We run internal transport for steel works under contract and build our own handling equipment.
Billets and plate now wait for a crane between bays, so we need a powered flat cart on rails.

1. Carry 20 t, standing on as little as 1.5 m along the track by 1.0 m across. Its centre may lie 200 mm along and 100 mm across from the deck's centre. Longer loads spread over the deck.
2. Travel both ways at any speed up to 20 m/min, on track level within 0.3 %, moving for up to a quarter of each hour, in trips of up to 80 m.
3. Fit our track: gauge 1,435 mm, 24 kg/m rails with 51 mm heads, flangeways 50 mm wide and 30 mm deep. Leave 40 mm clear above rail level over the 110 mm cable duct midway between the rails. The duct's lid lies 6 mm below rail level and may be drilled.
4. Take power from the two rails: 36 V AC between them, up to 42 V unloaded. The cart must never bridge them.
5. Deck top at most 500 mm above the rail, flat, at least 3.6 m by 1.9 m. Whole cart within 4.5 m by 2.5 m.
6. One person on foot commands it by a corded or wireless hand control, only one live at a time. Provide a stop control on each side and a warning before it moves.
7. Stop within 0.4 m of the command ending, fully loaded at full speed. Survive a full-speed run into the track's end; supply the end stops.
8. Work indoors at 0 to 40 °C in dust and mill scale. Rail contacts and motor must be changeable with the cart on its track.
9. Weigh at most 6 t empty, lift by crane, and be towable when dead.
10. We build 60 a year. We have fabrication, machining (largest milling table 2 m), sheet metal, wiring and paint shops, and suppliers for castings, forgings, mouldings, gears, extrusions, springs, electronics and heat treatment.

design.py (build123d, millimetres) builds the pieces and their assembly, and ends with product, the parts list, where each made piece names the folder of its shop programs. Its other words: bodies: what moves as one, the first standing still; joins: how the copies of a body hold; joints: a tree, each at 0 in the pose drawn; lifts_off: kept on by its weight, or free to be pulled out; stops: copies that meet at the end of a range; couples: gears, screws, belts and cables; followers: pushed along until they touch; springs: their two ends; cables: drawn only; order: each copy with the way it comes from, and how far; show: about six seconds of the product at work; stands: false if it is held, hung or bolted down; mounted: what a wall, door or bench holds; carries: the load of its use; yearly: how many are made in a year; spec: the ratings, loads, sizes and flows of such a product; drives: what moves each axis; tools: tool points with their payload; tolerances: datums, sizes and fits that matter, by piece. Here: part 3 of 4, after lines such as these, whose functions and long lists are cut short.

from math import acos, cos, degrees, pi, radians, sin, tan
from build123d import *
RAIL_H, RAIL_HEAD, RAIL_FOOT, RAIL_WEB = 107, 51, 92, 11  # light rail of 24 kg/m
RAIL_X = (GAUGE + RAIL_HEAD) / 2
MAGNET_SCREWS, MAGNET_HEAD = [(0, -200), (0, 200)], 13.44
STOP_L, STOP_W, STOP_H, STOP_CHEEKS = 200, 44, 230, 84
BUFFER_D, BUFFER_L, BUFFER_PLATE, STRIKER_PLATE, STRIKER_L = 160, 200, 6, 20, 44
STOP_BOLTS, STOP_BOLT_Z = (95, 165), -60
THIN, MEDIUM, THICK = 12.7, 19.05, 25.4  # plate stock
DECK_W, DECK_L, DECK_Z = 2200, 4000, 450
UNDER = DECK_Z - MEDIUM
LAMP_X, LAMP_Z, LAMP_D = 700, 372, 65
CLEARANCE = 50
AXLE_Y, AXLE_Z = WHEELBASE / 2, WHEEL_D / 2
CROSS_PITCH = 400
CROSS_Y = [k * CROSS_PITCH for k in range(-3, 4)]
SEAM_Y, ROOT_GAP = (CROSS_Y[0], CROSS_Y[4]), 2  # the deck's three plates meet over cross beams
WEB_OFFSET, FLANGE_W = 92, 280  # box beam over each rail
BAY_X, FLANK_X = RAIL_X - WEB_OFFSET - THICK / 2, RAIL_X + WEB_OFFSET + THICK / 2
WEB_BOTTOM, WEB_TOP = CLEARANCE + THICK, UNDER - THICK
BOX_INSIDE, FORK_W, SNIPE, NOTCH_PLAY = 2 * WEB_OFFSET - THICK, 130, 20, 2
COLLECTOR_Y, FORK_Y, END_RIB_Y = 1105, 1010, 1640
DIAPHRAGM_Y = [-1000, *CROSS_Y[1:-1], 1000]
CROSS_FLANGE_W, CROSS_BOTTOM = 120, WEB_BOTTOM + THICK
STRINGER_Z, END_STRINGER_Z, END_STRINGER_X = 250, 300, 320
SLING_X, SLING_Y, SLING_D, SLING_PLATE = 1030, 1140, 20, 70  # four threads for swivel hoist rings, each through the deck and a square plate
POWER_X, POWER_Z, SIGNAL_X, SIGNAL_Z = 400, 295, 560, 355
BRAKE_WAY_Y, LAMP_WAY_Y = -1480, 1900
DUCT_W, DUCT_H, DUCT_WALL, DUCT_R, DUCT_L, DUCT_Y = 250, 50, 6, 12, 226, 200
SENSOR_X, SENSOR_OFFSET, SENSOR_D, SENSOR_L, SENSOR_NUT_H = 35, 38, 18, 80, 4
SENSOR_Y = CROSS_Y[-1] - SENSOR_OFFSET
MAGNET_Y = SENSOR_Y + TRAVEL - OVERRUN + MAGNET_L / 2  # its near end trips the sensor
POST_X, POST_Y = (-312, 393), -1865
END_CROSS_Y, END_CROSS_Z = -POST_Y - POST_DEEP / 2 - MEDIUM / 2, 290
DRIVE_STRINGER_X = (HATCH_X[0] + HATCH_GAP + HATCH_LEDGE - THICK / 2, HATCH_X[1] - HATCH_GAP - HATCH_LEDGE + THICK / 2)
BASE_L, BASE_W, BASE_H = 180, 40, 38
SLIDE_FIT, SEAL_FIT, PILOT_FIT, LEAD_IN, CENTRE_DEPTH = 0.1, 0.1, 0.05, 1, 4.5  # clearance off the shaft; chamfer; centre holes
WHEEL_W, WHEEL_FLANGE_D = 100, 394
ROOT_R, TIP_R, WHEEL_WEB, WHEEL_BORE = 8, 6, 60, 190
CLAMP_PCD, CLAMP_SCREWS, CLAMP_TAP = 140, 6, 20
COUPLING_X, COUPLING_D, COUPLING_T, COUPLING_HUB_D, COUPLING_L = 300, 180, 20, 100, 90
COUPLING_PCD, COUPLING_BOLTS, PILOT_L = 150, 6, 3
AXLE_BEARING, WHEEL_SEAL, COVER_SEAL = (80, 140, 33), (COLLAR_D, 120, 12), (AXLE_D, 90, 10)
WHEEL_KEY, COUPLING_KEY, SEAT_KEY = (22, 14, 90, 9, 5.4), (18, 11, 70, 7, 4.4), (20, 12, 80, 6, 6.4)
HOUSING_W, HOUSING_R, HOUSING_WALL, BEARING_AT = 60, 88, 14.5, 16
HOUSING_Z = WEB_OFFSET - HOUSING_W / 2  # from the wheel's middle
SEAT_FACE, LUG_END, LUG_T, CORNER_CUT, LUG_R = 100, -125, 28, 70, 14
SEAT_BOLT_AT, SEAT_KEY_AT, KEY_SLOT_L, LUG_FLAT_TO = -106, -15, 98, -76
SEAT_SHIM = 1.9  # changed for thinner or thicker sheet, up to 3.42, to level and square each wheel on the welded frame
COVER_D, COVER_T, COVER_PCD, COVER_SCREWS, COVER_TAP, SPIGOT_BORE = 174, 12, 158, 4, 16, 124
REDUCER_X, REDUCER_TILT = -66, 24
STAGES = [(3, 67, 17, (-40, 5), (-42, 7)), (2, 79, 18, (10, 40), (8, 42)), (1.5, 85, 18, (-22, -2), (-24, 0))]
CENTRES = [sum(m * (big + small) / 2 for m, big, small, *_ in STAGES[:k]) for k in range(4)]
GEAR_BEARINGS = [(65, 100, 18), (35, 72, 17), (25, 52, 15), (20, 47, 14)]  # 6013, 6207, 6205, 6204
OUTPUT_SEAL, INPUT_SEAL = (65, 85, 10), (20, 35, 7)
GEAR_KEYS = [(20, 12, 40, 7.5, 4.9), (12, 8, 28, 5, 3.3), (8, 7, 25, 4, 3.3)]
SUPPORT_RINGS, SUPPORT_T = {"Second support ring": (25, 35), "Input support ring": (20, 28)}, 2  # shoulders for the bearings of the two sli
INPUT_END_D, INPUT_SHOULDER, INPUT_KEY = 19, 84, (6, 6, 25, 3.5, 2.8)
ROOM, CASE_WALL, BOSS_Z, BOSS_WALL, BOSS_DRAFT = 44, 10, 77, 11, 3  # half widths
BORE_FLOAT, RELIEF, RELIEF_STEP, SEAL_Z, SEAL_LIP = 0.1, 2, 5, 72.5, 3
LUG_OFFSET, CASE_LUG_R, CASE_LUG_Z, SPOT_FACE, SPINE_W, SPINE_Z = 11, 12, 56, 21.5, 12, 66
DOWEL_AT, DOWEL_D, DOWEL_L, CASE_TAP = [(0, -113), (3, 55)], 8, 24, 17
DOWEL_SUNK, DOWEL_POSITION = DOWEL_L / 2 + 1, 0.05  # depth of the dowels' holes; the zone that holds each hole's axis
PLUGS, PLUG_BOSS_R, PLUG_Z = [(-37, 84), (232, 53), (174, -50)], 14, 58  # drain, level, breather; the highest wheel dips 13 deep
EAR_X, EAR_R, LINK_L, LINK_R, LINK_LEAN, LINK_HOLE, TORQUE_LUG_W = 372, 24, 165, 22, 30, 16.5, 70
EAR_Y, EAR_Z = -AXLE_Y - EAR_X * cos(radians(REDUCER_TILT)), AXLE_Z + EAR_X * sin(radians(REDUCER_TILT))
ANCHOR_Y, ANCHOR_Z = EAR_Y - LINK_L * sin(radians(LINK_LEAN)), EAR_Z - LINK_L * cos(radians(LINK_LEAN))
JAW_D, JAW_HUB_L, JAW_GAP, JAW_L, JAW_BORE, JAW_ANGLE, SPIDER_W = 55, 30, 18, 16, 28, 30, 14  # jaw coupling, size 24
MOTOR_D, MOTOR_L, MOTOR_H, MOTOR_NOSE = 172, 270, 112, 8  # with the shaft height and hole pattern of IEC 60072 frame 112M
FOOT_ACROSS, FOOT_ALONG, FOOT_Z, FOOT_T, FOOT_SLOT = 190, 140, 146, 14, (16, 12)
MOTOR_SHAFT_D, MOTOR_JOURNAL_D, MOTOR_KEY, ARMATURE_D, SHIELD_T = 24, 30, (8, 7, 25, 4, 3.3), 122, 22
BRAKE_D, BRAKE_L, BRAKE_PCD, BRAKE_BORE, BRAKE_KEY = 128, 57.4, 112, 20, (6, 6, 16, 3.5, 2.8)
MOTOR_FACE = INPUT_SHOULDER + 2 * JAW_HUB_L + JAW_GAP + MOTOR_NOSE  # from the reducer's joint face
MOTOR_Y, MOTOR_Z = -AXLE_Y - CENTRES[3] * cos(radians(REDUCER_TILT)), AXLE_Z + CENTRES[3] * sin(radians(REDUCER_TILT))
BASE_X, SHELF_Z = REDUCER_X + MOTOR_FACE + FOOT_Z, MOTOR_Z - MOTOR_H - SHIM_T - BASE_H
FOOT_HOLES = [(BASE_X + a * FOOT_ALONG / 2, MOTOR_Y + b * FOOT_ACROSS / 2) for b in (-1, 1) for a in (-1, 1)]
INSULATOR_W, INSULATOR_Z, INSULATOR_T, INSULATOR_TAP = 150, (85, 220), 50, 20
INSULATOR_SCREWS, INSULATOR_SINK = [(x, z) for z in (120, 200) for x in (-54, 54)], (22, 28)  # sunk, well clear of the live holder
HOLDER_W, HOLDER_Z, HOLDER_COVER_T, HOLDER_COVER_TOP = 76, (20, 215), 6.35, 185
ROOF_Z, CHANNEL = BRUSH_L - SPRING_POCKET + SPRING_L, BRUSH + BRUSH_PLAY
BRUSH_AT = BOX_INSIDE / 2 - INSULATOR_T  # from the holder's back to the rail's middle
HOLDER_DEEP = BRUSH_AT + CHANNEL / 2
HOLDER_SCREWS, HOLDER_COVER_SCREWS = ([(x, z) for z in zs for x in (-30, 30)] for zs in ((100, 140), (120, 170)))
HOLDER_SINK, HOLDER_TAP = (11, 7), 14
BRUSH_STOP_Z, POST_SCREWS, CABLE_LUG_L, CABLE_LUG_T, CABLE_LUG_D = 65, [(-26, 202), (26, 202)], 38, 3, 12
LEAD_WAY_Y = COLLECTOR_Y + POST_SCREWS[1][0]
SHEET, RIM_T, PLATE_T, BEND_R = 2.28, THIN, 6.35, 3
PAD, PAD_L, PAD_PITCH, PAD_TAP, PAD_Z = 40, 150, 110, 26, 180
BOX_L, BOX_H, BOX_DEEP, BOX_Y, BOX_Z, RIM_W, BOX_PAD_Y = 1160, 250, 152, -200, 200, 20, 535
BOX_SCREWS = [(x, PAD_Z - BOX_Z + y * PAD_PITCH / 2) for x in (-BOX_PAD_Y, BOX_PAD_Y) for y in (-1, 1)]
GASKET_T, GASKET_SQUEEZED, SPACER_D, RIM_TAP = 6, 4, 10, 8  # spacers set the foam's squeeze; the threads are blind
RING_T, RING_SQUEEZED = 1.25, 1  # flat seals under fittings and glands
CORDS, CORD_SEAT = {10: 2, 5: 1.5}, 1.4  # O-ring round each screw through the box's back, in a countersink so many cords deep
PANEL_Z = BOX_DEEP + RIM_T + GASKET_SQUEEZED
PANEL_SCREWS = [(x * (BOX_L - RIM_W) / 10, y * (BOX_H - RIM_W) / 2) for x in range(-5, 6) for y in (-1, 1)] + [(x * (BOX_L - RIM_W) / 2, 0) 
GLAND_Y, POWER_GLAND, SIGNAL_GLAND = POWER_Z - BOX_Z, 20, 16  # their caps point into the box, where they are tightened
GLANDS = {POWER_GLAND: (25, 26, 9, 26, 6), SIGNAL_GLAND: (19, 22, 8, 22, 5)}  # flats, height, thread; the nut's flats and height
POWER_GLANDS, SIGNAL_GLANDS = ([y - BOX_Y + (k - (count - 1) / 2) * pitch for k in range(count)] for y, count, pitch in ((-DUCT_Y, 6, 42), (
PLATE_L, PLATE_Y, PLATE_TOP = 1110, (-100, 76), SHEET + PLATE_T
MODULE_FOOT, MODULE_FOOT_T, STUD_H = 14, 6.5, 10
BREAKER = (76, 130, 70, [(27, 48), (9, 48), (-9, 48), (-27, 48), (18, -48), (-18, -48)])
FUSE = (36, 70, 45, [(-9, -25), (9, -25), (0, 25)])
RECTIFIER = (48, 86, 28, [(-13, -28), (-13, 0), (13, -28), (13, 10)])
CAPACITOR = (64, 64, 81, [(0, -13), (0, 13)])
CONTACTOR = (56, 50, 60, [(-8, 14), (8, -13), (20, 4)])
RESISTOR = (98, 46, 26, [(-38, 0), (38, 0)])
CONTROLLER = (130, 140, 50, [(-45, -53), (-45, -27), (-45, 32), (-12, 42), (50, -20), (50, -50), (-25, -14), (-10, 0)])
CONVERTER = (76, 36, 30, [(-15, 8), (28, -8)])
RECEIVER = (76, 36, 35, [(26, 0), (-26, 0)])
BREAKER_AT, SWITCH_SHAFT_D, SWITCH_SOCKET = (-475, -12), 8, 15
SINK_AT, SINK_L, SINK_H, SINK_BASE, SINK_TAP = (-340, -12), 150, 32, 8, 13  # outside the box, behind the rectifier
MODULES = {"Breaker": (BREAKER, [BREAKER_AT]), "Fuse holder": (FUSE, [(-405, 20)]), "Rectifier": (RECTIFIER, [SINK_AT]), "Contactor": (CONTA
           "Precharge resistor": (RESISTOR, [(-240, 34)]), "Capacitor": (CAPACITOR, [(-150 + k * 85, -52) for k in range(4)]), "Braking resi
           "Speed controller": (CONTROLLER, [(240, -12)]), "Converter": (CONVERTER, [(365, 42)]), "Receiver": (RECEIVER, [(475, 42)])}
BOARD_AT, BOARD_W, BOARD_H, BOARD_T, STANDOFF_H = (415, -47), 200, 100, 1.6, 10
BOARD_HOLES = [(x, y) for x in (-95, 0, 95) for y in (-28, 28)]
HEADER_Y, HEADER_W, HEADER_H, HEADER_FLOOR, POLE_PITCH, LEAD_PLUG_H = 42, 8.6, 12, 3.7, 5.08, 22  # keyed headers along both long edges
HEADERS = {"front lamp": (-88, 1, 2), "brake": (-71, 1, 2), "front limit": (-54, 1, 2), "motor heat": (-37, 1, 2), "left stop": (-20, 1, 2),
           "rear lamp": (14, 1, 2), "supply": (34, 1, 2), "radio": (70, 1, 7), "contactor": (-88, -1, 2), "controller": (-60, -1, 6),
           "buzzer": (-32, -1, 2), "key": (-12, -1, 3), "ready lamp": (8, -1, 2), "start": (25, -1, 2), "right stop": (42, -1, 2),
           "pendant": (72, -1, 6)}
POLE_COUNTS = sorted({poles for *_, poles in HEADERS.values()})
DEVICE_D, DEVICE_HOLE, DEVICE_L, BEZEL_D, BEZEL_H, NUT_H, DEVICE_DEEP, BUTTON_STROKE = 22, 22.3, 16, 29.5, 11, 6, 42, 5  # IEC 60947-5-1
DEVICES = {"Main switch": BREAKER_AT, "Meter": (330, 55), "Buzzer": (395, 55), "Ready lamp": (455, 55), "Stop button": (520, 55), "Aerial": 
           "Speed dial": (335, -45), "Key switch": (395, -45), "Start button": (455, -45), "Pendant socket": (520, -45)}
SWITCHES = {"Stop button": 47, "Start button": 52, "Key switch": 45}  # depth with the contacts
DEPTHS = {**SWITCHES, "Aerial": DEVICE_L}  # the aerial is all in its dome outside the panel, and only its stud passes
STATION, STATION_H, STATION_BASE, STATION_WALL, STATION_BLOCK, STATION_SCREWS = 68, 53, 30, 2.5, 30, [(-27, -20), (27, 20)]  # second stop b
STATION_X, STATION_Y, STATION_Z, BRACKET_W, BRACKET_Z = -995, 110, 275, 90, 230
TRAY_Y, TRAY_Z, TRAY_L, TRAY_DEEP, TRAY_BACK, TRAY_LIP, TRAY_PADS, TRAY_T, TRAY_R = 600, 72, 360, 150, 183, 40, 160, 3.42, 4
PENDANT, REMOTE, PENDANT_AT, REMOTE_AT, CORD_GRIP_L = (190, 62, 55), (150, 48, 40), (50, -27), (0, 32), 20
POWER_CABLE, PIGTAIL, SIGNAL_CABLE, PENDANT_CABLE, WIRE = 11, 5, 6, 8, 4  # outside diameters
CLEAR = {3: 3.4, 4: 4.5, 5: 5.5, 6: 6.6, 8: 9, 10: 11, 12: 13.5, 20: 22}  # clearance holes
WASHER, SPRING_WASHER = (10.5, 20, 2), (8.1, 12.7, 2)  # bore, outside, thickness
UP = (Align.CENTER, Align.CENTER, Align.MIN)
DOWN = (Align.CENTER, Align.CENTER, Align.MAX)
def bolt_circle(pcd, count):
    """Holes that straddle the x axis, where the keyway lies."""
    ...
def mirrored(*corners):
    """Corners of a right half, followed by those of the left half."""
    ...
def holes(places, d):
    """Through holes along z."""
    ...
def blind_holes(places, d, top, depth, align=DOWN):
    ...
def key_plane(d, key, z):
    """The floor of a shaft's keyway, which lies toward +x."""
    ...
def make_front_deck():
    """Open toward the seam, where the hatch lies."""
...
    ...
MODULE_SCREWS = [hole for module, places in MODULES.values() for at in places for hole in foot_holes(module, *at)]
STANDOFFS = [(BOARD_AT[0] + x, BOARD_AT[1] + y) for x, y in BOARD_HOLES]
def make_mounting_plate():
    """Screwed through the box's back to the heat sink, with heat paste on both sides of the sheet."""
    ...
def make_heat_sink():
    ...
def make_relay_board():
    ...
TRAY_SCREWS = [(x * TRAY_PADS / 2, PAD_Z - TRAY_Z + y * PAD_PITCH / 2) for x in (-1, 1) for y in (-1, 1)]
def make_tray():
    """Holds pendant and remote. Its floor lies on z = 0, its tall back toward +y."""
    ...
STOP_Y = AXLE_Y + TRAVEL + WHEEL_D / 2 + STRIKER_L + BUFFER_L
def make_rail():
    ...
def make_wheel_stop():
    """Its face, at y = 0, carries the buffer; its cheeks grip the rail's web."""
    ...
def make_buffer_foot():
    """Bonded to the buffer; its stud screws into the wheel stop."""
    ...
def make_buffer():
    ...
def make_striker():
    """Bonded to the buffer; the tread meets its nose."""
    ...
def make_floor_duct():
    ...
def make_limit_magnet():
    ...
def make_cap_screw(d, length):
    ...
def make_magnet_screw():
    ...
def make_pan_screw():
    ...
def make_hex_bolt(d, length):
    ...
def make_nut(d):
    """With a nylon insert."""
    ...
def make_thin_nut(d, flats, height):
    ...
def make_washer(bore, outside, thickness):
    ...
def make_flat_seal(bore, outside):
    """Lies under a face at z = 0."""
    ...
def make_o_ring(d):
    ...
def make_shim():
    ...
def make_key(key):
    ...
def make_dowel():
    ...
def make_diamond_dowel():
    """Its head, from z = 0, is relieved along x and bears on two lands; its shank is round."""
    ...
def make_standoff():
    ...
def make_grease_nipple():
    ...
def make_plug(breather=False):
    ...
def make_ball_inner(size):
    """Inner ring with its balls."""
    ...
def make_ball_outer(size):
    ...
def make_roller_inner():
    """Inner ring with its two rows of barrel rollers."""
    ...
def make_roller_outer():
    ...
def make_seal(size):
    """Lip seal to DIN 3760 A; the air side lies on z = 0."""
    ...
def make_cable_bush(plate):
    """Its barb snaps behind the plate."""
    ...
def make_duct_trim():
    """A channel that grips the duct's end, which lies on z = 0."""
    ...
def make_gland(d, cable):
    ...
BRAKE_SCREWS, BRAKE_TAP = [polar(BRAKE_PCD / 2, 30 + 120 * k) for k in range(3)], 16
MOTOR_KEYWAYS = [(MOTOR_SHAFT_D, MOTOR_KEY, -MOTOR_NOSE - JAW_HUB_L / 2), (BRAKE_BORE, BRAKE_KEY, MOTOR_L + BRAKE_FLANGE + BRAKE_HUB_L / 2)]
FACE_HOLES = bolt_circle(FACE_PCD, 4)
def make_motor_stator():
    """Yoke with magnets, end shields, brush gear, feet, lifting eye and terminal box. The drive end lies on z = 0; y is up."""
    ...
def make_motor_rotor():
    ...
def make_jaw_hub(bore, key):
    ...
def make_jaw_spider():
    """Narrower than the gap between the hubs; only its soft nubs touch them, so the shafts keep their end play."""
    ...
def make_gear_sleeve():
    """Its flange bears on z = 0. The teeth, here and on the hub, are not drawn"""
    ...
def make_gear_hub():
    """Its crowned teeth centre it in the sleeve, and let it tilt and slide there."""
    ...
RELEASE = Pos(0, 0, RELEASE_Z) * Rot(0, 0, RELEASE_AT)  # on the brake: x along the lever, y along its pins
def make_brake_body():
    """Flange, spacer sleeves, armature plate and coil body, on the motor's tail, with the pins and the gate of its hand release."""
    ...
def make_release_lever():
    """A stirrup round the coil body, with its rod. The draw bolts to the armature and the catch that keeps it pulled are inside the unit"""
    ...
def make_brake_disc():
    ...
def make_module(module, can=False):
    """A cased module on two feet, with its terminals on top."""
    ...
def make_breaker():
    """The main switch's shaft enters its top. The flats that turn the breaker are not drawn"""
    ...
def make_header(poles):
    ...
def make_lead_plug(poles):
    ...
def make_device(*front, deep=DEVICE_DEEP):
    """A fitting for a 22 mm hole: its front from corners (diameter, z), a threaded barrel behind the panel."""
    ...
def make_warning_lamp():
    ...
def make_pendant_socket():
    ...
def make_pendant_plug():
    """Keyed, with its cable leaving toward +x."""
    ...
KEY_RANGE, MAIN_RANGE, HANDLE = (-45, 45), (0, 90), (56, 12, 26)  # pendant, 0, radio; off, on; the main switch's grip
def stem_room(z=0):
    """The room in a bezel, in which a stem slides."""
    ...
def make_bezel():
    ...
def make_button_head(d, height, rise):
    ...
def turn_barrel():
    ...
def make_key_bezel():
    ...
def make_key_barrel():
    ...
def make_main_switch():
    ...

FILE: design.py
def make_switch_handle():
    """Its shaft reaches down into the breaker; the hole in its grip takes a padlock."""
    length, width, height = HANDLE
    with BuildPart() as handle:
        add(turn_barrel())
        Cylinder(SWITCH_SHAFT_D / 2, PANEL_Z + SHEET + RING_SQUEEZED - PLATE_TOP - BREAKER[2] + SWITCH_SOCKET, align=DOWN)
        with BuildSketch(Plane.XY.offset(BEZEL_H + LEAD_IN)):
            SlotOverall(length, width)
        extrude(amount=height)
        with Locations(Plane(origin=(length / 4, 0, BEZEL_H + height / 2), z_dir=(0, 1, 0))):
            Hole(SWITCH_SHAFT_D / 2)
    return handle.part


def make_contact_block(switch):
    """Screws onto a bezel from behind the panel, which lies at z = 0."""
    with BuildPart() as block:
        Cylinder(BEZEL_D / 2, DEVICE_L, align=DOWN)
        with Locations((0, 0, -DEVICE_L)):
            Box(30, 40, SWITCHES[switch] - RING_SQUEEZED - SHEET - DEVICE_L, align=DOWN)
        blind_holes([(0, 0)], DEVICE_D, 0, DEVICE_L)
    return block.part


STATION_ENTRY, ENTRY_L = Plane(origin=(-STATION / 2, 0, STATION_BASE / 2), z_dir=(-1, 0, 0)), 10


def station_half(floor, rim):
    """A cup, closed at floor and open at rim."""
    for inset, start, mode in ((0, floor, Mode.ADD), (STATION_WALL, floor + STATION_WALL * (1 if rim > floor else -1), Mode.SUBTRACT)):
        with BuildSketch(Plane.XY.offset(start)) as section:
            RectangleRounded(STATION - 2 * inset, STATION - 2 * inset, TIP_R - inset)
        extrude(section.sketch, amount=rim - start, mode=mode)


def make_station_base():
    """Screwed down from inside; the gland goes into its side."""
    with BuildPart() as base:
        station_half(0, STATION_BASE)
        with Locations(STATION_ENTRY):
            Cylinder(STATION_BASE / 2 - 1, ENTRY_L, align=DOWN)
            Cylinder(POWER_GLAND / 2, ENTRY_L, align=DOWN, mode=Mode.SUBTRACT)
        holes(STATION_SCREWS, CLEAR[4])
    return base.part


def make_stop_station():
    """The lid, with collar and contacts."""
    with BuildPart() as lid:
        station_half(STATION_H, STATION_BASE)
        with Locations((0, 0, STATION_H)):
            Cylinder(BEZEL_D / 2, BEZEL_H, align=UP)
            Box(STATION_BLOCK, STATION_BLOCK, SWITCHES["Stop button"], align=DOWN)
        stem_room(STATION_H)
    return lid.part


def make_limit_sensor():
    with BuildPart() as sensor:
        Cylinder(SENSOR_D / 2, SENSOR_L - 10, align=UP)
        chamfer(sensor.edges().filter_by(GeomType.CIRCLE), LEAD_IN)
        Cylinder(SENSOR_D / 4, SENSOR_L, align=UP)
    return sensor.part


def make_handset(size, keys, cord_grip=False):
    length, width, height = size
    with BuildPart() as handset:
        Box(length, width, height, align=UP)
        fillet(handset.edges(), ROOT_R)
        with Locations((0, 0, height)):
            with GridLocations(length / (keys + 1), 0, keys, 1):
                Cylinder(width / 6, BUTTON_STROKE, align=UP)
        if cord_grip:
            with Locations(Plane(origin=(-length / 2, 0, height / 2), z_dir=(-1, 0, 0))):
                Cone(1.5 * PENDANT_CABLE, PENDANT_CABLE, CORD_GRIP_L, align=UP)
    return handset.part


# ================================================================ Places
X, Y, Z = Vector(1, 0, 0), Vector(0, 1, 0), Vector(0, 0, 1)
SIDES = (-1, 1)
CORNERS = [(sx, sy) for sy in SIDES for sx in SIDES]  # the driven axle's two first
FLIP = Rot(180, 0, 0)


def frame(x, y, z, x_dir=X, z_dir=Z):
    """A place on the cart, with its height counted from the rail top."""
    return Plane(origin=(x, y, RAIL_H + z), x_dir=x_dir, z_dir=z_dir).location


def across(y, thickness, x=0, side=1):
    """A plate that stands across the track, centred on y."""
    return frame(x, y + side * thickness / 2, 0, side * X, -side * Y)


def along(x, thickness, y=0, z=0):
    """A plate that stands along the track, centred on x."""
    return frame(x - thickness / 2, y, z, Y, X)


def on(places, points, z=0):
    return [at * Pos(x, y, z) for at in places for x, y in points]


def keys_in(places, keyways):
    return [at * key_plane(*keyway).location for at in places for keyway in keyways]


TILTED = Vector(0, -cos(radians(REDUCER_TILT)), sin(radians(REDUCER_TILT)))
WHEELS = [frame(sx * RAIL_X, sy * AXLE_Y, AXLE_Z, TILTED, sx * X) for sx, sy in CORNERS]
HOUSINGS = [frame(sx * (RAIL_X + s * HOUSING_Z), sy * AXLE_Y, AXLE_Z, Z if sx * s == sy else -sy * Y, sx * s * X) for sx, sy in CORNERS for s in SIDES]
COVERS = [at * Pos(0, 0, HOUSING_W) for at in HOUSINGS]  # inner and outer in turn
SEATS = [at * plane.location * Pos(0, 0, -SEAT_SHIM) for at in HOUSINGS for plane in SEAT_PLANES]
OPEN_COVERS = COVERS[0:4:2]  # where the driven wheels' shafts come out
JOINTS = [at * Pos(0, 0, COUPLING_X - RAIL_X) for at in WHEELS[:2]]
REDUCER = frame(REDUCER_X, -AXLE_Y, AXLE_Z, TILTED, X)
PHASES = [0]
for _, big, small, *_ in STAGES:  # each pinion's gap faces a tooth of its wheel
    PHASES.append((180 + 180 / small - PHASES[-1] * big / small) % (360 / small))
SHAFTS = [REDUCER * Pos(x, 0, 0) * Rot(0, 0, phase) for x, phase in zip(CENTRES, PHASES)]
GEAR_RINGS = [[shaft * turn * Pos(0, 0, ROOM) for turn in (Pos(), FLIP)] for shaft in SHAFTS]
JAWS = SHAFTS[3] * Pos(0, 0, INPUT_SHOULDER + JAW_HUB_L)
MOTOR, ROTOR = frame(REDUCER_X + MOTOR_FACE, MOTOR_Y, MOTOR_Z, Y, X), SHAFTS[3] * Pos(0, 0, MOTOR_FACE)
LINK = frame(REDUCER_X, (EAR_Y + ANCHOR_Y) / 2, (EAR_Z + ANCHOR_Z) / 2, (0, EAR_Y - ANCHOR_Y, EAR_Z - ANCHOR_Z), X)
COLLECTORS = [frame(sx * (RAIL_X - BOX_INSIDE / 2), sy * COLLECTOR_Y, 0, sx * Y, sx * X) for sx, sy in CORNERS]
HOLDERS = [at * Pos(0, 0, INSULATOR_T) for at in COLLECTORS]
STOPS = [frame(sx * RAIL_X, sy * STOP_Y, 0, sy * X) for sx, sy in CORNERS]
STOP_HOLES = [at * Pos(0, y, STOP_BOLT_Z) * Rot(0, 90, 0) for at in STOPS for y in STOP_BOLTS]
BUFFERS = [at * Pos(0, 0, AXLE_Z) * Rot(90, 0, 0) for at in STOPS]
MAGNETS = [frame(0, s * MAGNET_Y, 0) for s in SIDES]
LAMPS = [frame(LAMP_X, s * DECK_L / 2, LAMP_Z, X, s * Y) for s in SIDES]
SENSORS = [frame(SENSOR_X, s * SENSOR_Y, 0) for s in SIDES]
BOX = frame(FLANK_X + PAD, BOX_Y, BOX_Z, Y, X)
PLATE, PANEL = BOX * Pos(0, 0, PLATE_TOP), BOX * Pos(0, 0, PANEL_Z + SHEET)
SINK, BOARD = BOX * Pos(*SINK_AT), PLATE * Pos(*BOARD_AT, STANDOFF_H)
DEVICE = {name: PANEL * Pos(*at, RING_SQUEEZED) for name, at in DEVICES.items()}
BEHIND = {name: PANEL * Pos(*at, -SHEET) for name, at in DEVICES.items()}
CONTACTS = [f"{name} contacts" for name in SWITCHES]
FITTINGS = [name for name in DEVICES if name not in SWITCHES]
LEFT_STOP = frame(STATION_X, STATION_Y, STATION_Z, -Y, -X)
STATION_GLAND = LEFT_STOP * STATION_ENTRY.location * Pos(0, 0, RING_SQUEEZED)
BOX_GLANDS = [[BOX * Pos(x, GLAND_Y, SHEET + RING_SQUEEZED) for x in glands] for glands in (POWER_GLANDS, SIGNAL_GLANDS)]
DUCTS = [along(sx * RAIL_X, DUCT_L, s * DUCT_Y, POWER_Z) for sx in SIDES for s in SIDES]
TRAY = frame(FLANK_X + PAD + TRAY_DEEP / 2, TRAY_Y, TRAY_Z, Y)
RIB_Y, BOX_RIB_Y = [y for y in CROSS_Y[1:-1] if y], -CROSS_PITCH
BAY_Y = [y + CROSS_PITCH / 2 for y in CROSS_Y[:-1]]
ON_FLANKS = lambda ys, thickness: [across(y, thickness, sx * FLANK_X, sx) for sx in SIDES for y in ys]
IN_BEAMS = lambda ys: [across(y, THIN, sx * RAIL_X) for sx in SIDES for y in ys]
FACING = lambda x, y, z: frame(x, y + MEDIUM / 2, z, X, Y)

AT = {
    "Rail": [frame(sx * RAIL_X, 0, 0) for sx in SIDES],
    "Wheel stop": STOPS,
    "Buffer foot": BUFFERS,
    "Buffer": on(BUFFERS, [(0, 0)], BUFFER_PLATE),
    "Striker": on(BUFFERS, [(0, 0)], BUFFER_L),
    "Stop bolt": [at * Pos(0, 0, STOP_CHEEKS / 2) for at in STOP_HOLES],
    "Stop nut": [at * FLIP * Pos(0, 0, STOP_CHEEKS / 2) for at in STOP_HOLES],
    "Floor duct": [Pos()],
    "Limit magnet": MAGNETS,
    "Magnet screw": on(MAGNETS, MAGNET_SCREWS),

    "Front deck": [frame(0, SEAM_Y[0], UNDER)],
    "Middle deck": [frame(0, MIDDLE_DECK_Y, UNDER)],
    "Rear deck": [frame(0, REAR_DECK_Y, UNDER)],
    "Sling plate": [frame(sx * SLING_X, sy * SLING_Y, UNDER - THIN) for sx, sy in CORNERS],
    "Hatch": [frame(*HATCH_AT, UNDER)],
    "Hatch doubler": [frame(*DOUBLER_AT, UNDER - THIN)],
    "End plate": [across(s * (DECK_L - THIN) / 2, THIN) for s in SIDES],
    "Side plate": [along(s * (DECK_W - THIN) / 2, THIN) for s in SIDES],
    "Beam web": [along(sx * (RAIL_X + WEB_OFFSET), THICK) for sx in SIDES],
    "Inner web": [along(sx * (RAIL_X - WEB_OFFSET), THICK) for sx in SIDES],
    "Top flange": [frame(sx * RAIL_X, 0, WEB_TOP, Y) for sx in SIDES],
    "Bottom flange": [frame(sx * RAIL_X, 0, CLEARANCE, Y) for sx in SIDES],
    "Diaphragm": IN_BEAMS(DIAPHRAGM_Y),
    "End diaphragm": IN_BEAMS([s * END_RIB_Y for s in SIDES]),
    "Cable duct": DUCTS,
    "Duct trim": [at * end for at in DUCTS for end in (FLIP, Pos(0, 0, DUCT_L))],
    "Seat": SEATS,
    "Pad": [frame(FLANK_X + PAD, y, PAD_Z, Y, X) for y in (BOX_Y - BOX_PAD_Y, BOX_Y + BOX_PAD_Y, TRAY_Y - TRAY_PADS / 2, TRAY_Y + TRAY_PADS / 2)],
    "Cross web": [across(y, MEDIUM) for y in CROSS_Y],
    "Cross flange": [frame(0, y, WEB_BOTTOM) for y in CROSS_Y[1:-1]],
    "Sensor flange": [frame(0, CROSS_Y[0], WEB_BOTTOM), frame(0, CROSS_Y[-1], CROSS_BOTTOM) * FLIP],
    "End cross beam": [across(s * END_CROSS_Y, MEDIUM) for s in SIDES],
    "Stringer": [along(0, MEDIUM, y) for y in BAY_Y],
    "End stringer": [along(s * END_STRINGER_X, MEDIUM, -sum(END_BAY) / 2) for s in SIDES],
    "Drive stringer": [along(x, THICK, -AXLE_Y) for x in DRIVE_STRINGER_X],
    "Rib": [across(y, MEDIUM, sx * FLANK_X, sx) for sx in SIDES for y in RIB_Y if (sx, y) != (1, BOX_RIB_Y)],
    "Box rib": [across(BOX_RIB_Y, MEDIUM, FLANK_X)],
    "Lifting rib": ON_FLANKS((CROSS_Y[0], CROSS_Y[-1]), THICK),
    "End rib": ON_FLANKS((-END_RIB_Y, END_RIB_Y), MEDIUM),
    "Post": [frame(x, POST_Y, SHELF_Z) for x in POST_X],
    "Shelf": [frame(0, MOTOR_Y, SHELF_Z - THIN)],
    "Motor base": [frame(BASE_X, MOTOR_Y + s * FOOT_ACROSS / 2, SHELF_Z) for s in SIDES],
    "Torque lug": [along(REDUCER_X, THICK, ANCHOR_Y, ANCHOR_Z)],
    "Stop bracket": [LEFT_STOP * Pos(0, 0, -THIN)],

    "Wheel": WHEELS,
    "Wheel hub": WHEELS,
    "Insulating bush": [at * turn for at in WHEELS for turn in (FLIP, Pos())],
    "Clamp ring": WHEELS,
    "Clamp screw": on(WHEELS, bolt_circle(CLAMP_PCD, CLAMP_SCREWS), WHEEL_W / 2),
    "Wheel shaft": WHEELS[:2],
    "Idle shaft": WHEELS[2:],
    "Wheel key": keys_in(WHEELS, WHEEL_SHAFT_KEYS[:1]),
    "Spacer sleeve": WHEELS,
    "Bearing housing": HOUSINGS,
    "Wheel seal": HOUSINGS,
    "Axle bearing inner": on(HOUSINGS, [(0, 0)], BEARING_AT),
    "Axle bearing outer": on(HOUSINGS, [(0, 0)], BEARING_AT),
    "Open cover": OPEN_COVERS,
    "Blind cover": COVERS[1:4:2] + COVERS[4:],
    "Cover seal": [at * Pos(0, 0, COVER_SEAL[2]) * FLIP for at in OPEN_COVERS],
    "Cover bolt": on(COVERS, bolt_circle(COVER_PCD, COVER_SCREWS), COVER_T),
    "Grease nipple": on(COVERS, [NIPPLE_AT], COVER_T),
    "Seat key": on(SEATS, [(SEAT_KEY_AT, 0)], -SEAT_KEY[3]),
    "Housing shim": SEATS,
    "Housing screw": on(SEATS, [(SEAT_BOLT_AT, 0)], SEAT_SHIM + LUG_T),
    "Coupling half": JOINTS,
    "Gear sleeve": [at * FLIP for at in JOINTS],
    "Gear hub": [at * FLIP for at in JOINTS],

    "Coupling key": keys_in(WHEELS[:2], WHEEL_SHAFT_KEYS[1:]) + keys_in([REDUCER], DRIVE_SHAFT_KEYS[:2]),
    "Coupling bolt": on(JOINTS, bolt_circle(COUPLING_PCD, COUPLING_BOLTS), COUPLING_T),
    "Coupling nut": on([at * FLIP for at in JOINTS], bolt_circle(COUPLING_PCD, COUPLING_BOLTS), COUPLING_T),

    "Gear case": [REDUCER],
    "Gear case cover": [REDUCER],
    "Drive shaft": SHAFTS[:1],
    "Output wheel": SHAFTS[:1],
    "Third pinion": SHAFTS[1:2],
    "Second wheel": SHAFTS[1:2],
    "Second pinion": SHAFTS[2:3],
    "First wheel": SHAFTS[2:3],
    "Input pinion": SHAFTS[3:],
    **{name: keys_in([shaft], [keyway]) for name, shaft, keyway in zip(("Output key", "Second key", "First key", "Input key"), SHAFTS, [*GEAR_KEYWAYS, INPUT_KEYWAY])},
    **{f"Bearing {number} {ring}": places for number, places in zip((6013, 6207, 6205, 6204), GEAR_RINGS) for ring in ("inner", "outer")},
    **{name: [shaft * turn * Pos(0, 0, SUPPORT_Z) for turn in (Pos(), FLIP)] for name, shaft in zip(SUPPORT_RINGS, SHAFTS[2:])},
    "Output seal": [REDUCER * turn * Pos(0, 0, SEAL_Z) * FLIP for turn in (Pos(), FLIP)],
    "Input seal": [SHAFTS[3] * Pos(0, 0, SEAL_Z) * FLIP],
    "Dowel": on([REDUCER], DOWELS[:1], DOWEL_SUNK - DOWEL_L),
    "Diamond dowel": [REDUCER * Plane(origin=(*DOWELS[1], DOWEL_SUNK - DOWEL_L), x_dir=Vector(DOWELS[1]) - Vector(DOWELS[0]), z_dir=Z).location],
    "Case screw": [at * FLIP for at in on([REDUCER], CASE_SCREWS, -CASE_LUG_Z)],
    "Oil plug": [at * FLIP for at in on([REDUCER], PLUGS[:2], -PLUG_Z)],
    "Breather": [at * FLIP for at in on([REDUCER], PLUGS[2:], -PLUG_Z)],
    "Torque link": [LINK * turn * Pos(0, 0, THICK / 2) for turn in (Pos(), FLIP)],
    "Link bolt": on([LINK * FLIP], mirrored((LINK_L / 2, 0)), THICK / 2 + THIN),
    "Link nut": on([LINK], mirrored((LINK_L / 2, 0)), THICK / 2 + THIN),

    "Reducer jaw hub": [JAWS],
    "Jaw spider": [JAWS * Pos(0, 0, JAW_GAP / 2)],
    "Motor jaw hub": [JAWS * Pos(0, 0, JAW_GAP) * FLIP],
    "Motor stator": [MOTOR],
    "Motor rotor": [ROTOR],
    "Motor key": keys_in([ROTOR], MOTOR_KEYWAYS[:1]),
    "Brake key": keys_in([ROTOR], MOTOR_KEYWAYS[1:]),
    "Brake body": [MOTOR * Pos(0, 0, MOTOR_L)],
    "Brake disc": [ROTOR * Pos(0, 0, MOTOR_L)],
    "Release lever": [MOTOR * Pos(0, 0, MOTOR_L) * RELEASE],
    "Brake screw": on([MOTOR], BRAKE_SCREWS, MOTOR_L + BRAKE_L),
    "Motor shim": [frame(x, y, SHELF_Z + BASE_H, -Y) for x, y in FOOT_HOLES],
    "Motor washer": [frame(x, y, MOTOR_Z - MOTOR_H + FOOT_T) for x, y in FOOT_HOLES],
    "Motor bolt": [frame(x, y, MOTOR_Z - MOTOR_H + FOOT_T + WASHER[2]) for x, y in FOOT_HOLES],
    "Coupling guard": [MOTOR * Rot(0, 0, 135 + s * 90) for s in SIDES],  # upper, lower
    "Guard bolt": [at * FLIP for at in on([MOTOR], FACE_HOLES, -SHEET)],

    "Insulating plate": COLLECTORS,
    "Insulator washer": on(COLLECTORS, INSULATOR_SCREWS, INSULATOR_T - INSULATOR_SINK[1]),
    "Insulator screw": on(COLLECTORS, INSULATOR_SCREWS, INSULATOR_T - INSULATOR_SINK[1] + WASHER[2]),
    "Brush holder": HOLDERS,
    "Holder screw": on(HOLDERS, HOLDER_SCREWS, HOLDER_DEEP - HOLDER_SINK[1]),
    "Holder cover": on(HOLDERS, [(0, 0)], HOLDER_DEEP),
    "Holder cover screw": on(HOLDERS, HOLDER_COVER_SCREWS, HOLDER_DEEP + HOLDER_COVER_T),
    "Brush": on(HOLDERS, [(0, 0)], BRUSH_AT),
    "Brush spring": [at * Pos(0, ROOF_Z, BRUSH_AT) * Rot(90, 0, 0) for at in HOLDERS],
    "Brush stop screw": on(HOLDERS, [(0, BRUSH_STOP_Z)], HOLDER_DEEP + HOLDER_COVER_T + SPRING_WASHER[2]),
    "Cable lug": on(HOLDERS, POST_SCREWS, HOLDER_DEEP),
    "Terminal screw": on(HOLDERS, POST_SCREWS, HOLDER_DEEP + CABLE_LUG_T + SPRING_WASHER[2]),
    "Spring washer": [at * Pos(x, y, HOLDER_DEEP + z) for at in HOLDERS for x, y, z in [(0, BRUSH_STOP_Z, HOLDER_COVER_T), *[(*post, CABLE_LUG_T) for post in POST_SCREWS]]],

    "Box shell": [BOX],
    "Box end": [BOX * Plane(origin=(x, 0, 0), x_dir=Y, z_dir=X).location for x in (-BOX_L / 2, SHELL_L / 2)],
    "Box rim": [BOX * Pos(0, 0, BOX_DEEP)],
    "Box gasket": [BOX * Pos(0, 0, PANEL_Z - GASKET_T)],
    "Gasket spacer": on([BOX], PANEL_SCREWS, PANEL_Z - GASKET_SQUEEZED),
    "Box panel": [BOX * Pos(0, 0, PANEL_Z)],
    "Panel screw": on([PANEL], PANEL_SCREWS),
    "Mounting plate": [BOX * Pos(0, 0, SHEET)],
    "Box screw": on([PLATE], BOX_SCREWS) + [TRAY * Pos(x, TRAY_DEEP / 2 - TRAY_T, z) * Rot(90, 0, 0) for x, z in TRAY_SCREWS],
    "Pad O-ring": on([BOX], BOX_SCREWS, -0.4 * CORDS[10]),
    "Power gland": BOX_GLANDS[0],
    "Power gland seal": BOX_GLANDS[0] + [STATION_GLAND],
    "Power gland nut": [BOX * Pos(x, GLAND_Y) * FLIP for x in POWER_GLANDS],
    "Signal gland": BOX_GLANDS[1],
    "Signal gland seal": BOX_GLANDS[1],
    "Signal gland nut": [BOX * Pos(x, GLAND_Y) * FLIP for x in SIGNAL_GLANDS],
    **{name: on([PLATE], places) for name, (_, places) in MODULES.items()},
    "Heat sink": [SINK],
    "Sink O-ring": on([BOX], SINK_HOLES, -0.4 * CORDS[5]),
    "Sink screw": on([PLATE], SINK_HOLES),
    "Module screw": on([PLATE], MODULE_SCREWS, MODULE_FOOT_T),
    "Standoff": on([PLATE], STANDOFFS),
    "Relay board": [BOARD],
    **{f"{kind} {count}": on([BOARD], [(x, edge * HEADER_Y) for x, edge, poles in HEADERS.values() if poles == count], BOARD_T)
       for kind in ("Header", "Lead plug") for count in POLE_COUNTS},
    "Board screw": on([BOARD], BOARD_HOLES, BOARD_T),
    **{name: [at] for name, at in DEVICE.items()},
    "Stop button head": [DEVICE["Stop button"]],
    "Start button head": [DEVICE["Start button"]],
    "Key barrel": [DEVICE["Key switch"]],
    "Switch handle": [DEVICE["Main switch"]],
    **{block: [BEHIND[name]] for block, name in zip(CONTACTS, SWITCHES)},
    "Panel seal": list(DEVICE.values()),
    "Panel nut": [BEHIND[name] * FLIP for name in FITTINGS] + [at * Pos(0, 0, -THIN) * FLIP for at in LAMPS],
    "Pendant plug": [DEVICE["Pendant socket"]],
    "Warning lamp": LAMPS,
    "Station base": [LEFT_STOP],
    "Station screw": on([LEFT_STOP], STATION_SCREWS, STATION_WALL),
    "Station gland": [STATION_GLAND],
    "Stop station": [LEFT_STOP],
    "Stop station head": [LEFT_STOP * Pos(0, 0, STATION_H)],
    "Limit sensor": [at * Pos(0, 0, CLEARANCE) for at in SENSORS],
    "Sensor nut": [at * Pos(0, 0, CROSS_BOTTOM) for at in SENSORS] + [at * Pos(0, 0, WEB_BOTTOM) * FLIP for at in SENSORS],
    "Tray": [TRAY],
    "Pendant": [TRAY * Pos(*PENDANT_AT, TRAY_T)],
    "Remote": [TRAY * Pos(*REMOTE_AT, TRAY_T)],
}

# Cable bushes: each one's place, and the plate that it snaps into.
BUSHES = [(FACING(x, y, POWER_Z), f"Cross web-{k + 1}") for k, y in enumerate(CROSS_Y[:-1]) for x in (-POWER_X, POWER_X) if k or x > 0]
BUSHES += [(FACING(SIGNAL_X, y, SIGNAL_Z), f"Cross web-{k + 1}") for k, y in enumerate(CROSS_Y)]
BUSHES += [(FACING(SIGNAL_X, s * END_CROSS_Y, SIGNAL_Z), f"End cross beam-{k + 1}") for k, s in enumerate(SIDES)]
BUSHES += [(frame(MEDIUM / 2, s * DUCT_Y, POWER_Z, Y, X), f"Stringer-{k + 3}") for k, s in enumerate(SIDES)]
LONG_BUSHES = [(frame(sx * BAY_X, sy * LEAD_WAY_Y, POWER_Z, Y, -sx * X), f"Inner web-{1 + (sx > 0)}") for sx, sy in CORNERS]
LONG_BUSHES += [(frame(BAY_X, s * LAMP_WAY_Y, SIGNAL_Z, Y, -X), "Inner web-2") for s in SIDES]
LONG_BUSHES += [(frame(DRIVE_STRINGER_X[1] + THICK / 2, BRAKE_WAY_Y, SIGNAL_Z, Y, X), "Drive stringer-2")]
AT["Cable bush"], AT["Long cable bush"] = ([at for at, _ in bushes] for bushes in (BUSHES, LONG_BUSHES))


def placed(name, piece):
    return [at * piece for at in AT[name]]


if __name__ == "__main__":
    assembly = Compound(children=[
        *placed("Rail", make_rail()),  # Rail
        *placed("Wheel stop", make_wheel_stop()),  # Wheel stop
        *placed("Buffer foot", make_buffer_foot()),  # Buffer foot
        *placed("Buffer", make_buffer()),  # Buffer
        *placed("Striker", make_striker()),  # Striker
        *placed("Stop bolt", make_hex_bolt(20, 120)),  # Stop bolt
        *placed("Stop nut", make_nut(20)),  # Stop nut
        *placed("Floor duct", make_floor_duct()),  # Floor duct
        *placed("Limit magnet", make_limit_magnet()),  # Limit magnet
        *placed("Magnet screw", make_magnet_screw()),  # Magnet screw
        *placed("Front deck", make_front_deck()),  # Front deck
        *placed("Middle deck", make_middle_deck()),  # Middle deck
        *placed("Rear deck", make_rear_deck()),  # Rear deck
        *placed("Sling plate", make_sling_plate()),  # Sling plate
        *placed("Hatch", make_hatch()),  # Hatch
        *placed("Hatch doubler", make_hatch_doubler()),  # Hatch doubler
        *placed("End plate", make_end_plate()),  # End plate
        *placed("Side plate", make_side_plate()),  # Side plate
        *placed("Beam web", make_beam_web()),  # Beam web
        *placed("Inner web", make_inner_web()),  # Inner web
        *placed("Top flange", make_top_flange()),  # Top flange
        *placed("Bottom flange", make_bottom_flange()),  # Bottom flange
        *placed("Diaphragm", make_diaphragm()),  # Diaphragm
        *placed("End diaphragm", make_end_diaphragm()),  # End diaphragm
        *placed("Cable duct", make_cable_duct()),  # Cable duct
        *placed("Duct trim", make_duct_trim()),  # Duct trim
        *placed("Seat", make_seat()),  # Seat
        *placed("Pad", make_pad()),  # Pad
        *placed("Cross web", make_cross_web()),  # Cross web
        *placed("Cross flange", make_cross_flange()),  # Cross flange
        *placed("Sensor flange", make_sensor_flange()),  # Sensor flange
        *placed("End cross beam", make_end_cross_beam()),  # End cross beam
        *placed("Stringer", make_stringer()),  # Stringer
        *placed("End stringer", make_end_stringer()),  # End stringer
        *placed("Drive stringer", make_drive_stringer()),  # Drive stringer
        *placed("Rib", make_rib()),  # Rib
        *placed("Box rib", make_box_rib()),  # Box rib
        *placed("Lifting rib", make_lifting_rib()),  # Lifting rib
        *placed("End rib", make_end_rib()),  # End rib
        *placed("Post", make_post()),  # Post
        *placed("Shelf", make_shelf()),  # Shelf
        *placed("Motor base", make_motor_base()),  # Motor base
        *placed("Torque lug", make_torque_lug()),  # Torque lug
        *placed("Stop bracket", make_stop_bracket()),  # Stop bracket
        *placed("Wheel", make_wheel()),  # Wheel
        *placed("Wheel hub", make_wheel_hub()),  # Wheel hub
        *placed("Insulating bush", make_insulating_bush()),  # Insulating bush
        *placed("Clamp ring", make_clamp_ring()),  # Clamp ring
        *placed("Clamp screw", make_cap_screw(10, 30)),  # Clamp screw
        *placed("Wheel shaft", make_wheel_shaft()),  # Wheel shaft
        *placed("Wheel key", make_key(WHEEL_KEY)),  # Wheel key
        *placed("Spacer sleeve", make_spacer_sleeve()),  # Spacer sleeve
        *placed("Bearing housing", make_bearing_housing()),  # Bearing housing
        *placed("Wheel seal", make_seal(WHEEL_SEAL)),  # Wheel seal
        *placed("Axle bearing inner", make_roller_inner()),  # Axle bearing inner
        *placed("Axle bearing outer", make_roller_outer()),  # Axle bearing outer
        *placed("Open cover", make_open_cover()),  # Open cover
        *placed("Blind cover", make_blind_cover()),  # Blind cover
        *placed("Cover seal", make_seal(COVER_SEAL)),  # Cover seal
        *placed("Cover bolt", make_hex_bolt(8, 25)),  # Cover bolt
        *placed("Grease nipple", make_grease_nipple()),  # Grease nipple
        *placed("Seat key", make_key(SEAT_KEY)),  # Seat key
        *placed("Housing shim", make_housing_shim()),  # Housing shim
        *placed("Housing screw", make_cap_screw(20, 55)),  # Housing screw
        *placed("Coupling half", make_coupling_half()),  # Coupling half
        *placed("Gear sleeve", make_gear_sleeve()),  # Gear sleeve
        *placed("Gear hub", make_gear_hub()),  # Gear hub
        *placed("Coupling key", make_key(COUPLING_KEY)),  # Coupling key
        *placed("Coupling bolt", make_hex_bolt(12, 60)),  # Coupling bolt
        *placed("Coupling nut", make_nut(12)),  # Coupling nut
        *placed("Idle shaft", make_idle_shaft()),  # Idle shaft
        *placed("Gear case", make_gear_case()),  # Gear case
        *placed("Gear case cover", make_gear_case_cover()),  # Gear case cover
        *placed("Drive shaft", make_drive_shaft()),  # Drive shaft
        *placed("Output wheel", make_output_wheel()),  # Output wheel
        *placed("Third pinion", make_third_pinion()),  # Third pinion
        *placed("Second wheel", make_second_wheel()),  # Second wheel
        *placed("Second pinion", make_second_pinion()),  # Second pinion
        *placed("First wheel", make_first_wheel()),  # First wheel
        *placed("Input pinion", make_input_pinion()),  # Input pinion
        *placed("Output key", make_key(GEAR_KEYS[0])),  # Output key
        *placed("Second key", make_key(GEAR_KEYS[1])),  # Second key
        *placed("First key", make_key(GEAR_KEYS[2])),  # First key
        *placed("Input key", make_key(INPUT_KEY)),  # Input key
        *placed("Bearing 6013 inner", make_ball_inner(GEAR_BEARINGS[0])),  # Bearing 6013 inner
        *placed("Bearing 6013 outer", make_ball_outer(GEAR_BEARINGS[0])),  # Bearing 6013 outer
        *placed("Bearing 6207 inner", make_ball_inner(GEAR_BEARINGS[1])),  # Bearing 6207 inner
        *placed("Bearing 6207 outer", make_ball_outer(GEAR_BEARINGS[1])),  # Bearing 6207 outer
        *placed("Bearing 6205 inner", make_ball_inner(GEAR_BEARINGS[2])),  # Bearing 6205 inner
        *placed("Bearing 6205 outer", make_ball_outer(GEAR_BEARINGS[2])),  # Bearing 6205 outer
        *placed("Bearing 6204 inner", make_ball_inner(GEAR_BEARINGS[3])),  # Bearing 6204 inner
        *placed("Bearing 6204 outer", make_ball_outer(GEAR_BEARINGS[3])),  # Bearing 6204 outer
        *placed("Second support ring", make_washer(*SUPPORT_RINGS["Second support ring"], SUPPORT_T)),  # Second support ring
        *placed("Input support ring", make_washer(*SUPPORT_RINGS["Input support ring"], SUPPORT_T)),  # Input support ring
        *placed("Output seal", make_seal(OUTPUT_SEAL)),  # Output seal
        *placed("Input seal", make_seal(INPUT_SEAL)),  # Input seal
        *placed("Dowel", make_dowel()),  # Dowel
        *placed("Diamond dowel", make_diamond_dowel()),  # Diamond dowel
        *placed("Case screw", make_cap_screw(8, 70)),  # Case screw
        *placed("Oil plug", make_plug()),  # Oil plug
        *placed("Breather", make_plug(breather=True)),  # Breather
        *placed("Torque link", make_torque_link()),  # Torque link
        *placed("Link bolt", make_hex_bolt(16, 80)),  # Link bolt
        *placed("Link nut", make_nut(16)),  # Link nut
        *placed("Reducer jaw hub", make_jaw_hub(INPUT_END_D, INPUT_KEY)),  # Reducer jaw hub
        *placed("Jaw spider", make_jaw_spider()),  # Jaw spider
        *placed("Motor jaw hub", make_jaw_hub(MOTOR_SHAFT_D, MOTOR_KEY)),  # Motor jaw hub
        *placed("Motor stator", make_motor_stator()),  # Motor stator
        *placed("Motor rotor", make_motor_rotor()),  # Motor rotor
        *placed("Motor key", make_key(MOTOR_KEY)),  # Motor key
        *placed("Brake key", make_key(BRAKE_KEY)),  # Brake key
        *placed("Brake body", make_brake_body()),  # Brake body
        *placed("Brake disc", make_brake_disc()),  # Brake disc
        *placed("Release lever", make_release_lever()),  # Release lever
        *placed("Brake screw", make_cap_screw(6, 70)),  # Brake screw
        *placed("Motor bolt", make_cap_screw(10, 35)),  # Motor bolt
        *placed("Motor washer", make_washer(*WASHER)),  # Motor washer
        *placed("Motor shim", make_shim()),  # Motor shim
        *placed("Coupling guard", make_coupling_guard()),  # Coupling guard
        *placed("Guard bolt", make_hex_bolt(8, 16)),  # Guard bolt
        *placed("Insulating plate", make_insulating_plate()),  # Insulating plate
        *placed("Insulator washer", make_washer(*WASHER)),  # Insulator washer
        *placed("Insulator screw", make_cap_screw(10, 40)),  # Insulator screw
        *placed("Brush holder", make_brush_holder()),  # Brush holder
        *placed("Holder screw", make_cap_screw(6, 60)),  # Holder screw
        *placed("Holder cover", make_holder_cover()),  # Holder cover
        *placed("Holder cover screw", make_cap_screw(6, 16)),  # Holder cover screw
        *placed("Brush", make_brush()),  # Brush
        *placed("Brush spring", make_brush_spring()),  # Brush spring
        *placed("Brush stop screw", make_cap_screw(8, 16)),  # Brush stop screw
        *placed("Cable lug", make_cable_lug()),  # Cable lug
        *placed("Terminal screw", make_cap_screw(8, 16)),  # Terminal screw
        *placed("Spring washer", make_washer(*SPRING_WASHER)),  # Spring washer
        *placed("Box shell", make_box_shell()),  # Box shell
        *placed("Box end", make_box_end()),  # Box end
        *placed("Box rim", make_box_rim()),  # Box rim
        *placed("Box gasket", make_box_gasket()),  # Box gasket
        *placed("Gasket spacer", make_washer(5.3, SPACER_D, GASKET_SQUEEZED)),  # Gasket spacer
        *placed("Box panel", make_box_panel()),  # Box panel
        *placed("Panel screw", make_cap_screw(5, 12)),  # Panel screw
        *placed("Mounting plate", make_mounting_plate()),  # Mounting plate
        *placed("Box screw", make_cap_screw(10, 25)),  # Box screw
        *placed("Pad O-ring", make_o_ring(10)),  # Pad O-ring
        *placed("Power gland", make_gland(POWER_GLAND, POWER_CABLE)),  # Power gland
        *placed("Power gland nut", make_thin_nut(POWER_GLAND, *GLANDS[POWER_GLAND][3:])),  # Power gland nut
        *placed("Power gland seal", make_flat_seal(POWER_GLAND, GLANDS[POWER_GLAND][0])),  # Power gland seal
        *placed("Signal gland", make_gland(SIGNAL_GLAND, SIGNAL_CABLE)),  # Signal gland
        *placed("Signal gland nut", make_thin_nut(SIGNAL_GLAND, *GLANDS[SIGNAL_GLAND][3:])),  # Signal gland nut
        *placed("Signal gland seal", make_flat_seal(SIGNAL_GLAND, GLANDS[SIGNAL_GLAND][0])),  # Signal gland seal
        *placed("Breaker", make_breaker()),  # Breaker
        *placed("Fuse holder", make_module(FUSE)),  # Fuse holder
        *placed("Precharge resistor", make_module(RESISTOR)),  # Precharge resistor
        *placed("Braking resistor", make_module(RESISTOR)),  # Braking resistor
        *placed("Capacitor", make_module(CAPACITOR, can=True)),  # Capacitor
        *placed("Contactor", make_module(CONTACTOR)),  # Contactor
        *placed("Speed controller", make_module(CONTROLLER)),  # Speed controller
        *placed("Converter", make_module(CONVERTER)),  # Converter
        *placed("Receiver", make_module(RECEIVER)),  # Receiver
        *placed("Heat sink", make_heat_sink()),  # Heat sink
        *placed("Sink O-ring", make_o_ring(5)),  # Sink O-ring
        *placed("Sink screw", make_cap_screw(5, 20)),  # Sink screw
        *placed("Rectifier", make_module(RECTIFIER)),  # Rectifier
        *placed("Module screw", make_cap_screw(5, 12)),  # Module screw
        *placed("Standoff", make_standoff()),  # Standoff
        *placed("Relay board", make_relay_board()),  # Relay board
        *placed("Header 2", make_header(2)),  # Header 2
        *placed("Lead plug 2", make_lead_plug(2)),  # Lead plug 2
        *placed("Header 3", make_header(3)),  # Header 3
        *placed("Lead plug 3", make_lead_plug(3)),  # Lead plug 3
        *placed("Header 6", make_header(6)),  # Header 6
        *placed("Lead plug 6", make_lead_plug(6)),  # Lead plug 6
        *placed("Header 7", make_header(7)),  # Header 7
        *placed("Lead plug 7", make_lead_plug(7)),  # Lead plug 7
        *placed("Board screw", make_pan_screw()),  # Board screw
        *placed("Main switch", make_main_switch()),  # Main switch
        *placed("Switch handle", make_switch_handle()),  # Switch handle
        *placed("Meter", make_device((52, 0), (52, 9, 2), (44, 9), (44, 8), (0, 8))),  # Meter
        *placed("Buzzer", make_device((BEZEL_D, 0), (BEZEL_D, 14, 2), (6, 14), (6, 10), (0, 10))),  # Buzzer
        *placed("Ready lamp", make_device((BEZEL_D, 0), (BEZEL_D, 12, 5), (0, 12))),  # Ready lamp
        *placed("Aerial", make_device((46, 0), (46, 16, 12), (0, 16), deep=DEPTHS["Aerial"])),  # Aerial
        *placed("Speed dial", make_device((BEZEL_D, 0), (BEZEL_D, 8), (22, 8), (20, 24, 2), (0, 24))),  # Speed dial
        *placed("Pendant socket", make_pendant_socket()),  # Pendant socket
        *placed("Stop button", make_bezel()),  # Stop button
        *placed("Stop button head", make_button_head(40, 19, 39)),  # Stop button head
        *placed("Start button", make_bezel()),  # Start button
        *placed("Start button head", make_button_head(22, 4, 20)),  # Start button head
        *placed("Key switch", make_key_bezel()),  # Key switch
        *placed("Key barrel", make_key_barrel()),  # Key barrel
        *placed("Stop button contacts", make_contact_block("Stop button")),  # Stop button contacts
        *placed("Start button contacts", make_contact_block("Start button")),  # Start button contacts
        *placed("Key switch contacts", make_contact_block("Key switch")),  # Key switch contacts
        *placed("Panel seal", make_flat_seal(DEVICE_D, BEZEL_D)),  # Panel seal
        *placed("Panel nut", make_thin_nut(DEVICE_D, 27, NUT_H)),  # Panel nut
        *placed("Pendant plug", make_pendant_plug()),  # Pendant plug
        *placed("Warning lamp", make_warning_lamp()),  # Warning lamp
        *placed("Station base", make_station_base()),  # Station base
        *placed("Station screw", make_cap_screw(4, 10)),  # Station screw
        *placed("Station gland", make_gland(POWER_GLAND, SIGNAL_CABLE)),  # Station gland
        *placed("Stop station", make_stop_station()),  # Stop station
        *placed("Stop station head", make_button_head(40, 19, 39)),  # Stop station head
        *placed("Limit sensor", make_limit_sensor()),  # Limit sensor
        *placed("Sensor nut", make_thin_nut(SENSOR_D, 24, SENSOR_NUT_H)),  # Sensor nut
        *placed("Tray", make_tray()),  # Tray
        *placed("Pendant", make_handset(PENDANT, 4, cord_grip=True)),  # Pendant
        *placed("Remote", make_handset(REMOTE, 5)),  # Remote
        *placed("Cable bush", make_cable_bush(MEDIUM)),  # Cable bush
        *placed("Long cable bush", make_cable_bush(THICK)),  # Long cable bush
    ])


# ================================================================ Pieces
RED, DARK_RED, GREEN, GREY, YELLOW = "#c8372d paint", "#8e2a24 paint", "#3f7a5a paint", "dark grey paint", "#e2b320 paint"
RESIN = "#a85a2a paint"  # insulating resin; the wheels' recesses get it too, but fits, clamped faces and treads stay bare
STRUCTURAL, ALLOY, GEAR_STEEL, LAMINATE = "structural steel S355", "alloy steel 42CrMo4", "case-hardening steel 16MnCr5", "phenolic laminate"
FRAME = ["Front deck", "Middle deck", "Rear deck", "Sling plate", "End plate", "Side plate", "Beam web", "Inner web", "Top flange", "Bottom flange", "Diaphragm",
         "End diaphragm", "Cable duct", "Seat", "Pad", "Cross web", "Cross flange", "Sensor flange", "End cross beam", "Stringer", "End stringer",
         "Drive stringer", "Rib", "Box rib", "Lifting rib", "End rib", "Post", "Shelf", "Motor base", "Torque lug", "Stop bracket"]


def made(material, finish, *names):
    return {name: {"folder": name.lower().replace(" ", "_"), "material": material, "finish": finish} for name in names}


def bought(name, finish, material, grams=None, threads=None):
    entry = {"bought": name, "finish": finish, "material": material, "grams": grams, "threads": threads}
    return {word: value for word, value in entry.items() if value}


def thread(male, d, pitch, start, end, x=0, y=0):
    return [{"male": male, "d": d, "pitch": pitch, "from": [x, y, start], "to": [x, y, end]}]

def key(size):
    return bought("parallel key DIN 6885 A {}x{}x{}".format(*size), "steel", "steel C45")


def seal(size):
    return bought("shaft seal DIN 3760 A {}x{}x{} NBR".format(*size), "black rubber", "rubber NBR")


def bearing(name, kind, grams):
    return {f"{name} {ring}": bought(kind, "steel", "bearing steel 100Cr6", round(grams * part)) for ring, part in (("inner", 0.55), ("outer", 0.45))}


def fitting(name, finish, grams, deep=DEVICE_DEEP):
    return bought(name, finish, "PA6", grams, thread(True, DEVICE_D, 1.5, 0, 1 - deep))


def gland(d, cables, grams):
    return bought(f"cable gland M{d}x1.5, {cables}", "grey plastic", "PA6", grams, thread(True, d, 1.5, 0, -GLANDS[d][2]))


def flat_seal(d):
    return bought(f"flat sealing ring for M{d}, {RING_T} thick", "black rubber", "rubber NBR")


def thin_nut(d, pitch, height, material="PA6", finish="black plastic"):
    return bought(f"lock nut M{d}x{pitch}", finish, material, threads=thread(False, d, pitch, 0, height))


MOTOR_NAME = "DC motor 36 V 2.2 kW 1500 rpm, permanent magnets, thermal switch 1 NC, IP54, on feet, with face holes and a second shaft end"
BRAKE_NAME = "spring-applied electromagnetic brake 16 N m, 24 V 30 W, with lockable hand release"
GEAR_COUPLING_NAME = "flexible half of a crowned gear coupling, flange 180, bore 60, 3500 N m, 1.5 degrees, 4 of float each way"
BUFFER_NAME = "cellular polyurethane buffer 160 x 200, 2 kJ and 40 kN at 100 of travel, with stud M12 and steel striker"
MAIN_NAME = "door-coupled rotary handle 22 mm, 0-1, for a padlock, with shaft"
STOP_NAME, START_NAME = "emergency stop button 22 mm, head 40, twist to release, 1 NC, 3 A", "push button 22 mm, green, momentary, 1 NO, 3 A"
KEY_NAME, STATION_NAME = "key selector switch 22 mm, pendant-0-radio, 2 NO, 3 A", "emergency stop station 68 x 68, IP65, 1 NC, 24 V 3 A"
# Nuts have nylon inserts and the collectors' terminals spring washers; every other screw is set with medium-strength thread locker.
STANDARD = {"Stop bolt": "ISO4017 M20x120", "Stop nut": "ISO7040 M20", "Clamp screw": "ISO4762 M10x30", "Cover bolt": "ISO4017 M8x25",
            "Housing screw": "ISO4762 M20x55", "Coupling bolt": "ISO4017 M12x60", "Coupling nut": "ISO7040 M12", "Dowel": "ISO2338 8x24",
            "Case screw": "ISO4762 M8x70", "Link bolt": "ISO4017 M16x80", "Link nut": "ISO7040 M16", "Brake screw": "ISO4762 M6x70",
            "Motor bolt": "ISO4762 M10x35", "Insulator screw": "ISO4762 M10x40", "Holder screw": "ISO4762 M6x60", "Brush stop screw": "ISO4762 M8x16",
            "Terminal screw": "ISO4762 M8x16", "Panel screw": "ISO4762 M5x12", "Box screw": "ISO4762 M10x25", "Module screw": "ISO4762 M5x12",
            "Board screw": "ISO7045 M3x6", "Insulator washer": "ISO7089 M10", "Motor washer": "ISO7089 M10", "Guard bolt": "ISO4017 M8x16",
            "Sink screw": "ISO4762 M5x20", "Station screw": "ISO4762 M4x10", "Pad O-ring": "ORING 10x2", "Sink O-ring": "ORING 5x1.5",
            "Holder cover screw": "ISO4762 M6x16", "Magnet screw": "ISO10642 M6x12"}

PIECES = {
    **made(STRUCTURAL, RED, *FRAME, "Hatch", "Hatch doubler"),
    **made(STRUCTURAL, GREEN, "Torque link"),
    **made(ALLOY, "steel", "Wheel", "Wheel shaft", "Idle shaft", "Drive shaft"),
    **made("steel C45", RESIN, "Wheel hub", "Clamp ring"),
    **made("steel C45", DARK_RED, "Open cover", "Blind cover", "Coupling half"),
    **made("steel C45", "steel", "Spacer sleeve"),
    **made("ductile iron", DARK_RED, "Bearing housing"),
    **made("cast iron", GREEN, "Gear case", "Gear case cover"),
    **made(GEAR_STEEL, "steel", "Output wheel", "Third pinion", "Second wheel", "Second pinion", "First wheel", "Input pinion"),
    **made(LAMINATE, "#7a4a22 plastic", "Insulating bush", "Insulating plate"),
    **made("brass C360", "brass", "Brush holder", "Holder cover"),
    **made("spring steel", "steel", "Brush spring"),
    **made("steel DC01", RED, "Box shell", "Box end", "Box panel"),
    **made("steel DC01", DARK_RED, "Coupling guard"),
    **made("steel DC01", "zinc steel", "Housing shim"),
    **made("mild steel S235", RED, "Box rim", "Tray"),
    **made("foam", "black rubber", "Box gasket"),
    **made("aluminium 6061-T6", "aluminium", "Mounting plate"),
    **made("aluminium 6063-T6", "aluminium", "Heat sink"),
    **made("FR4", "green", "Relay board"),

    **{name: {"bought": standard} for name, standard in STANDARD.items()},
    "Rail": bought("light rail 24 kg/m, 7.5 m", "steel", "steel C45", 183000),
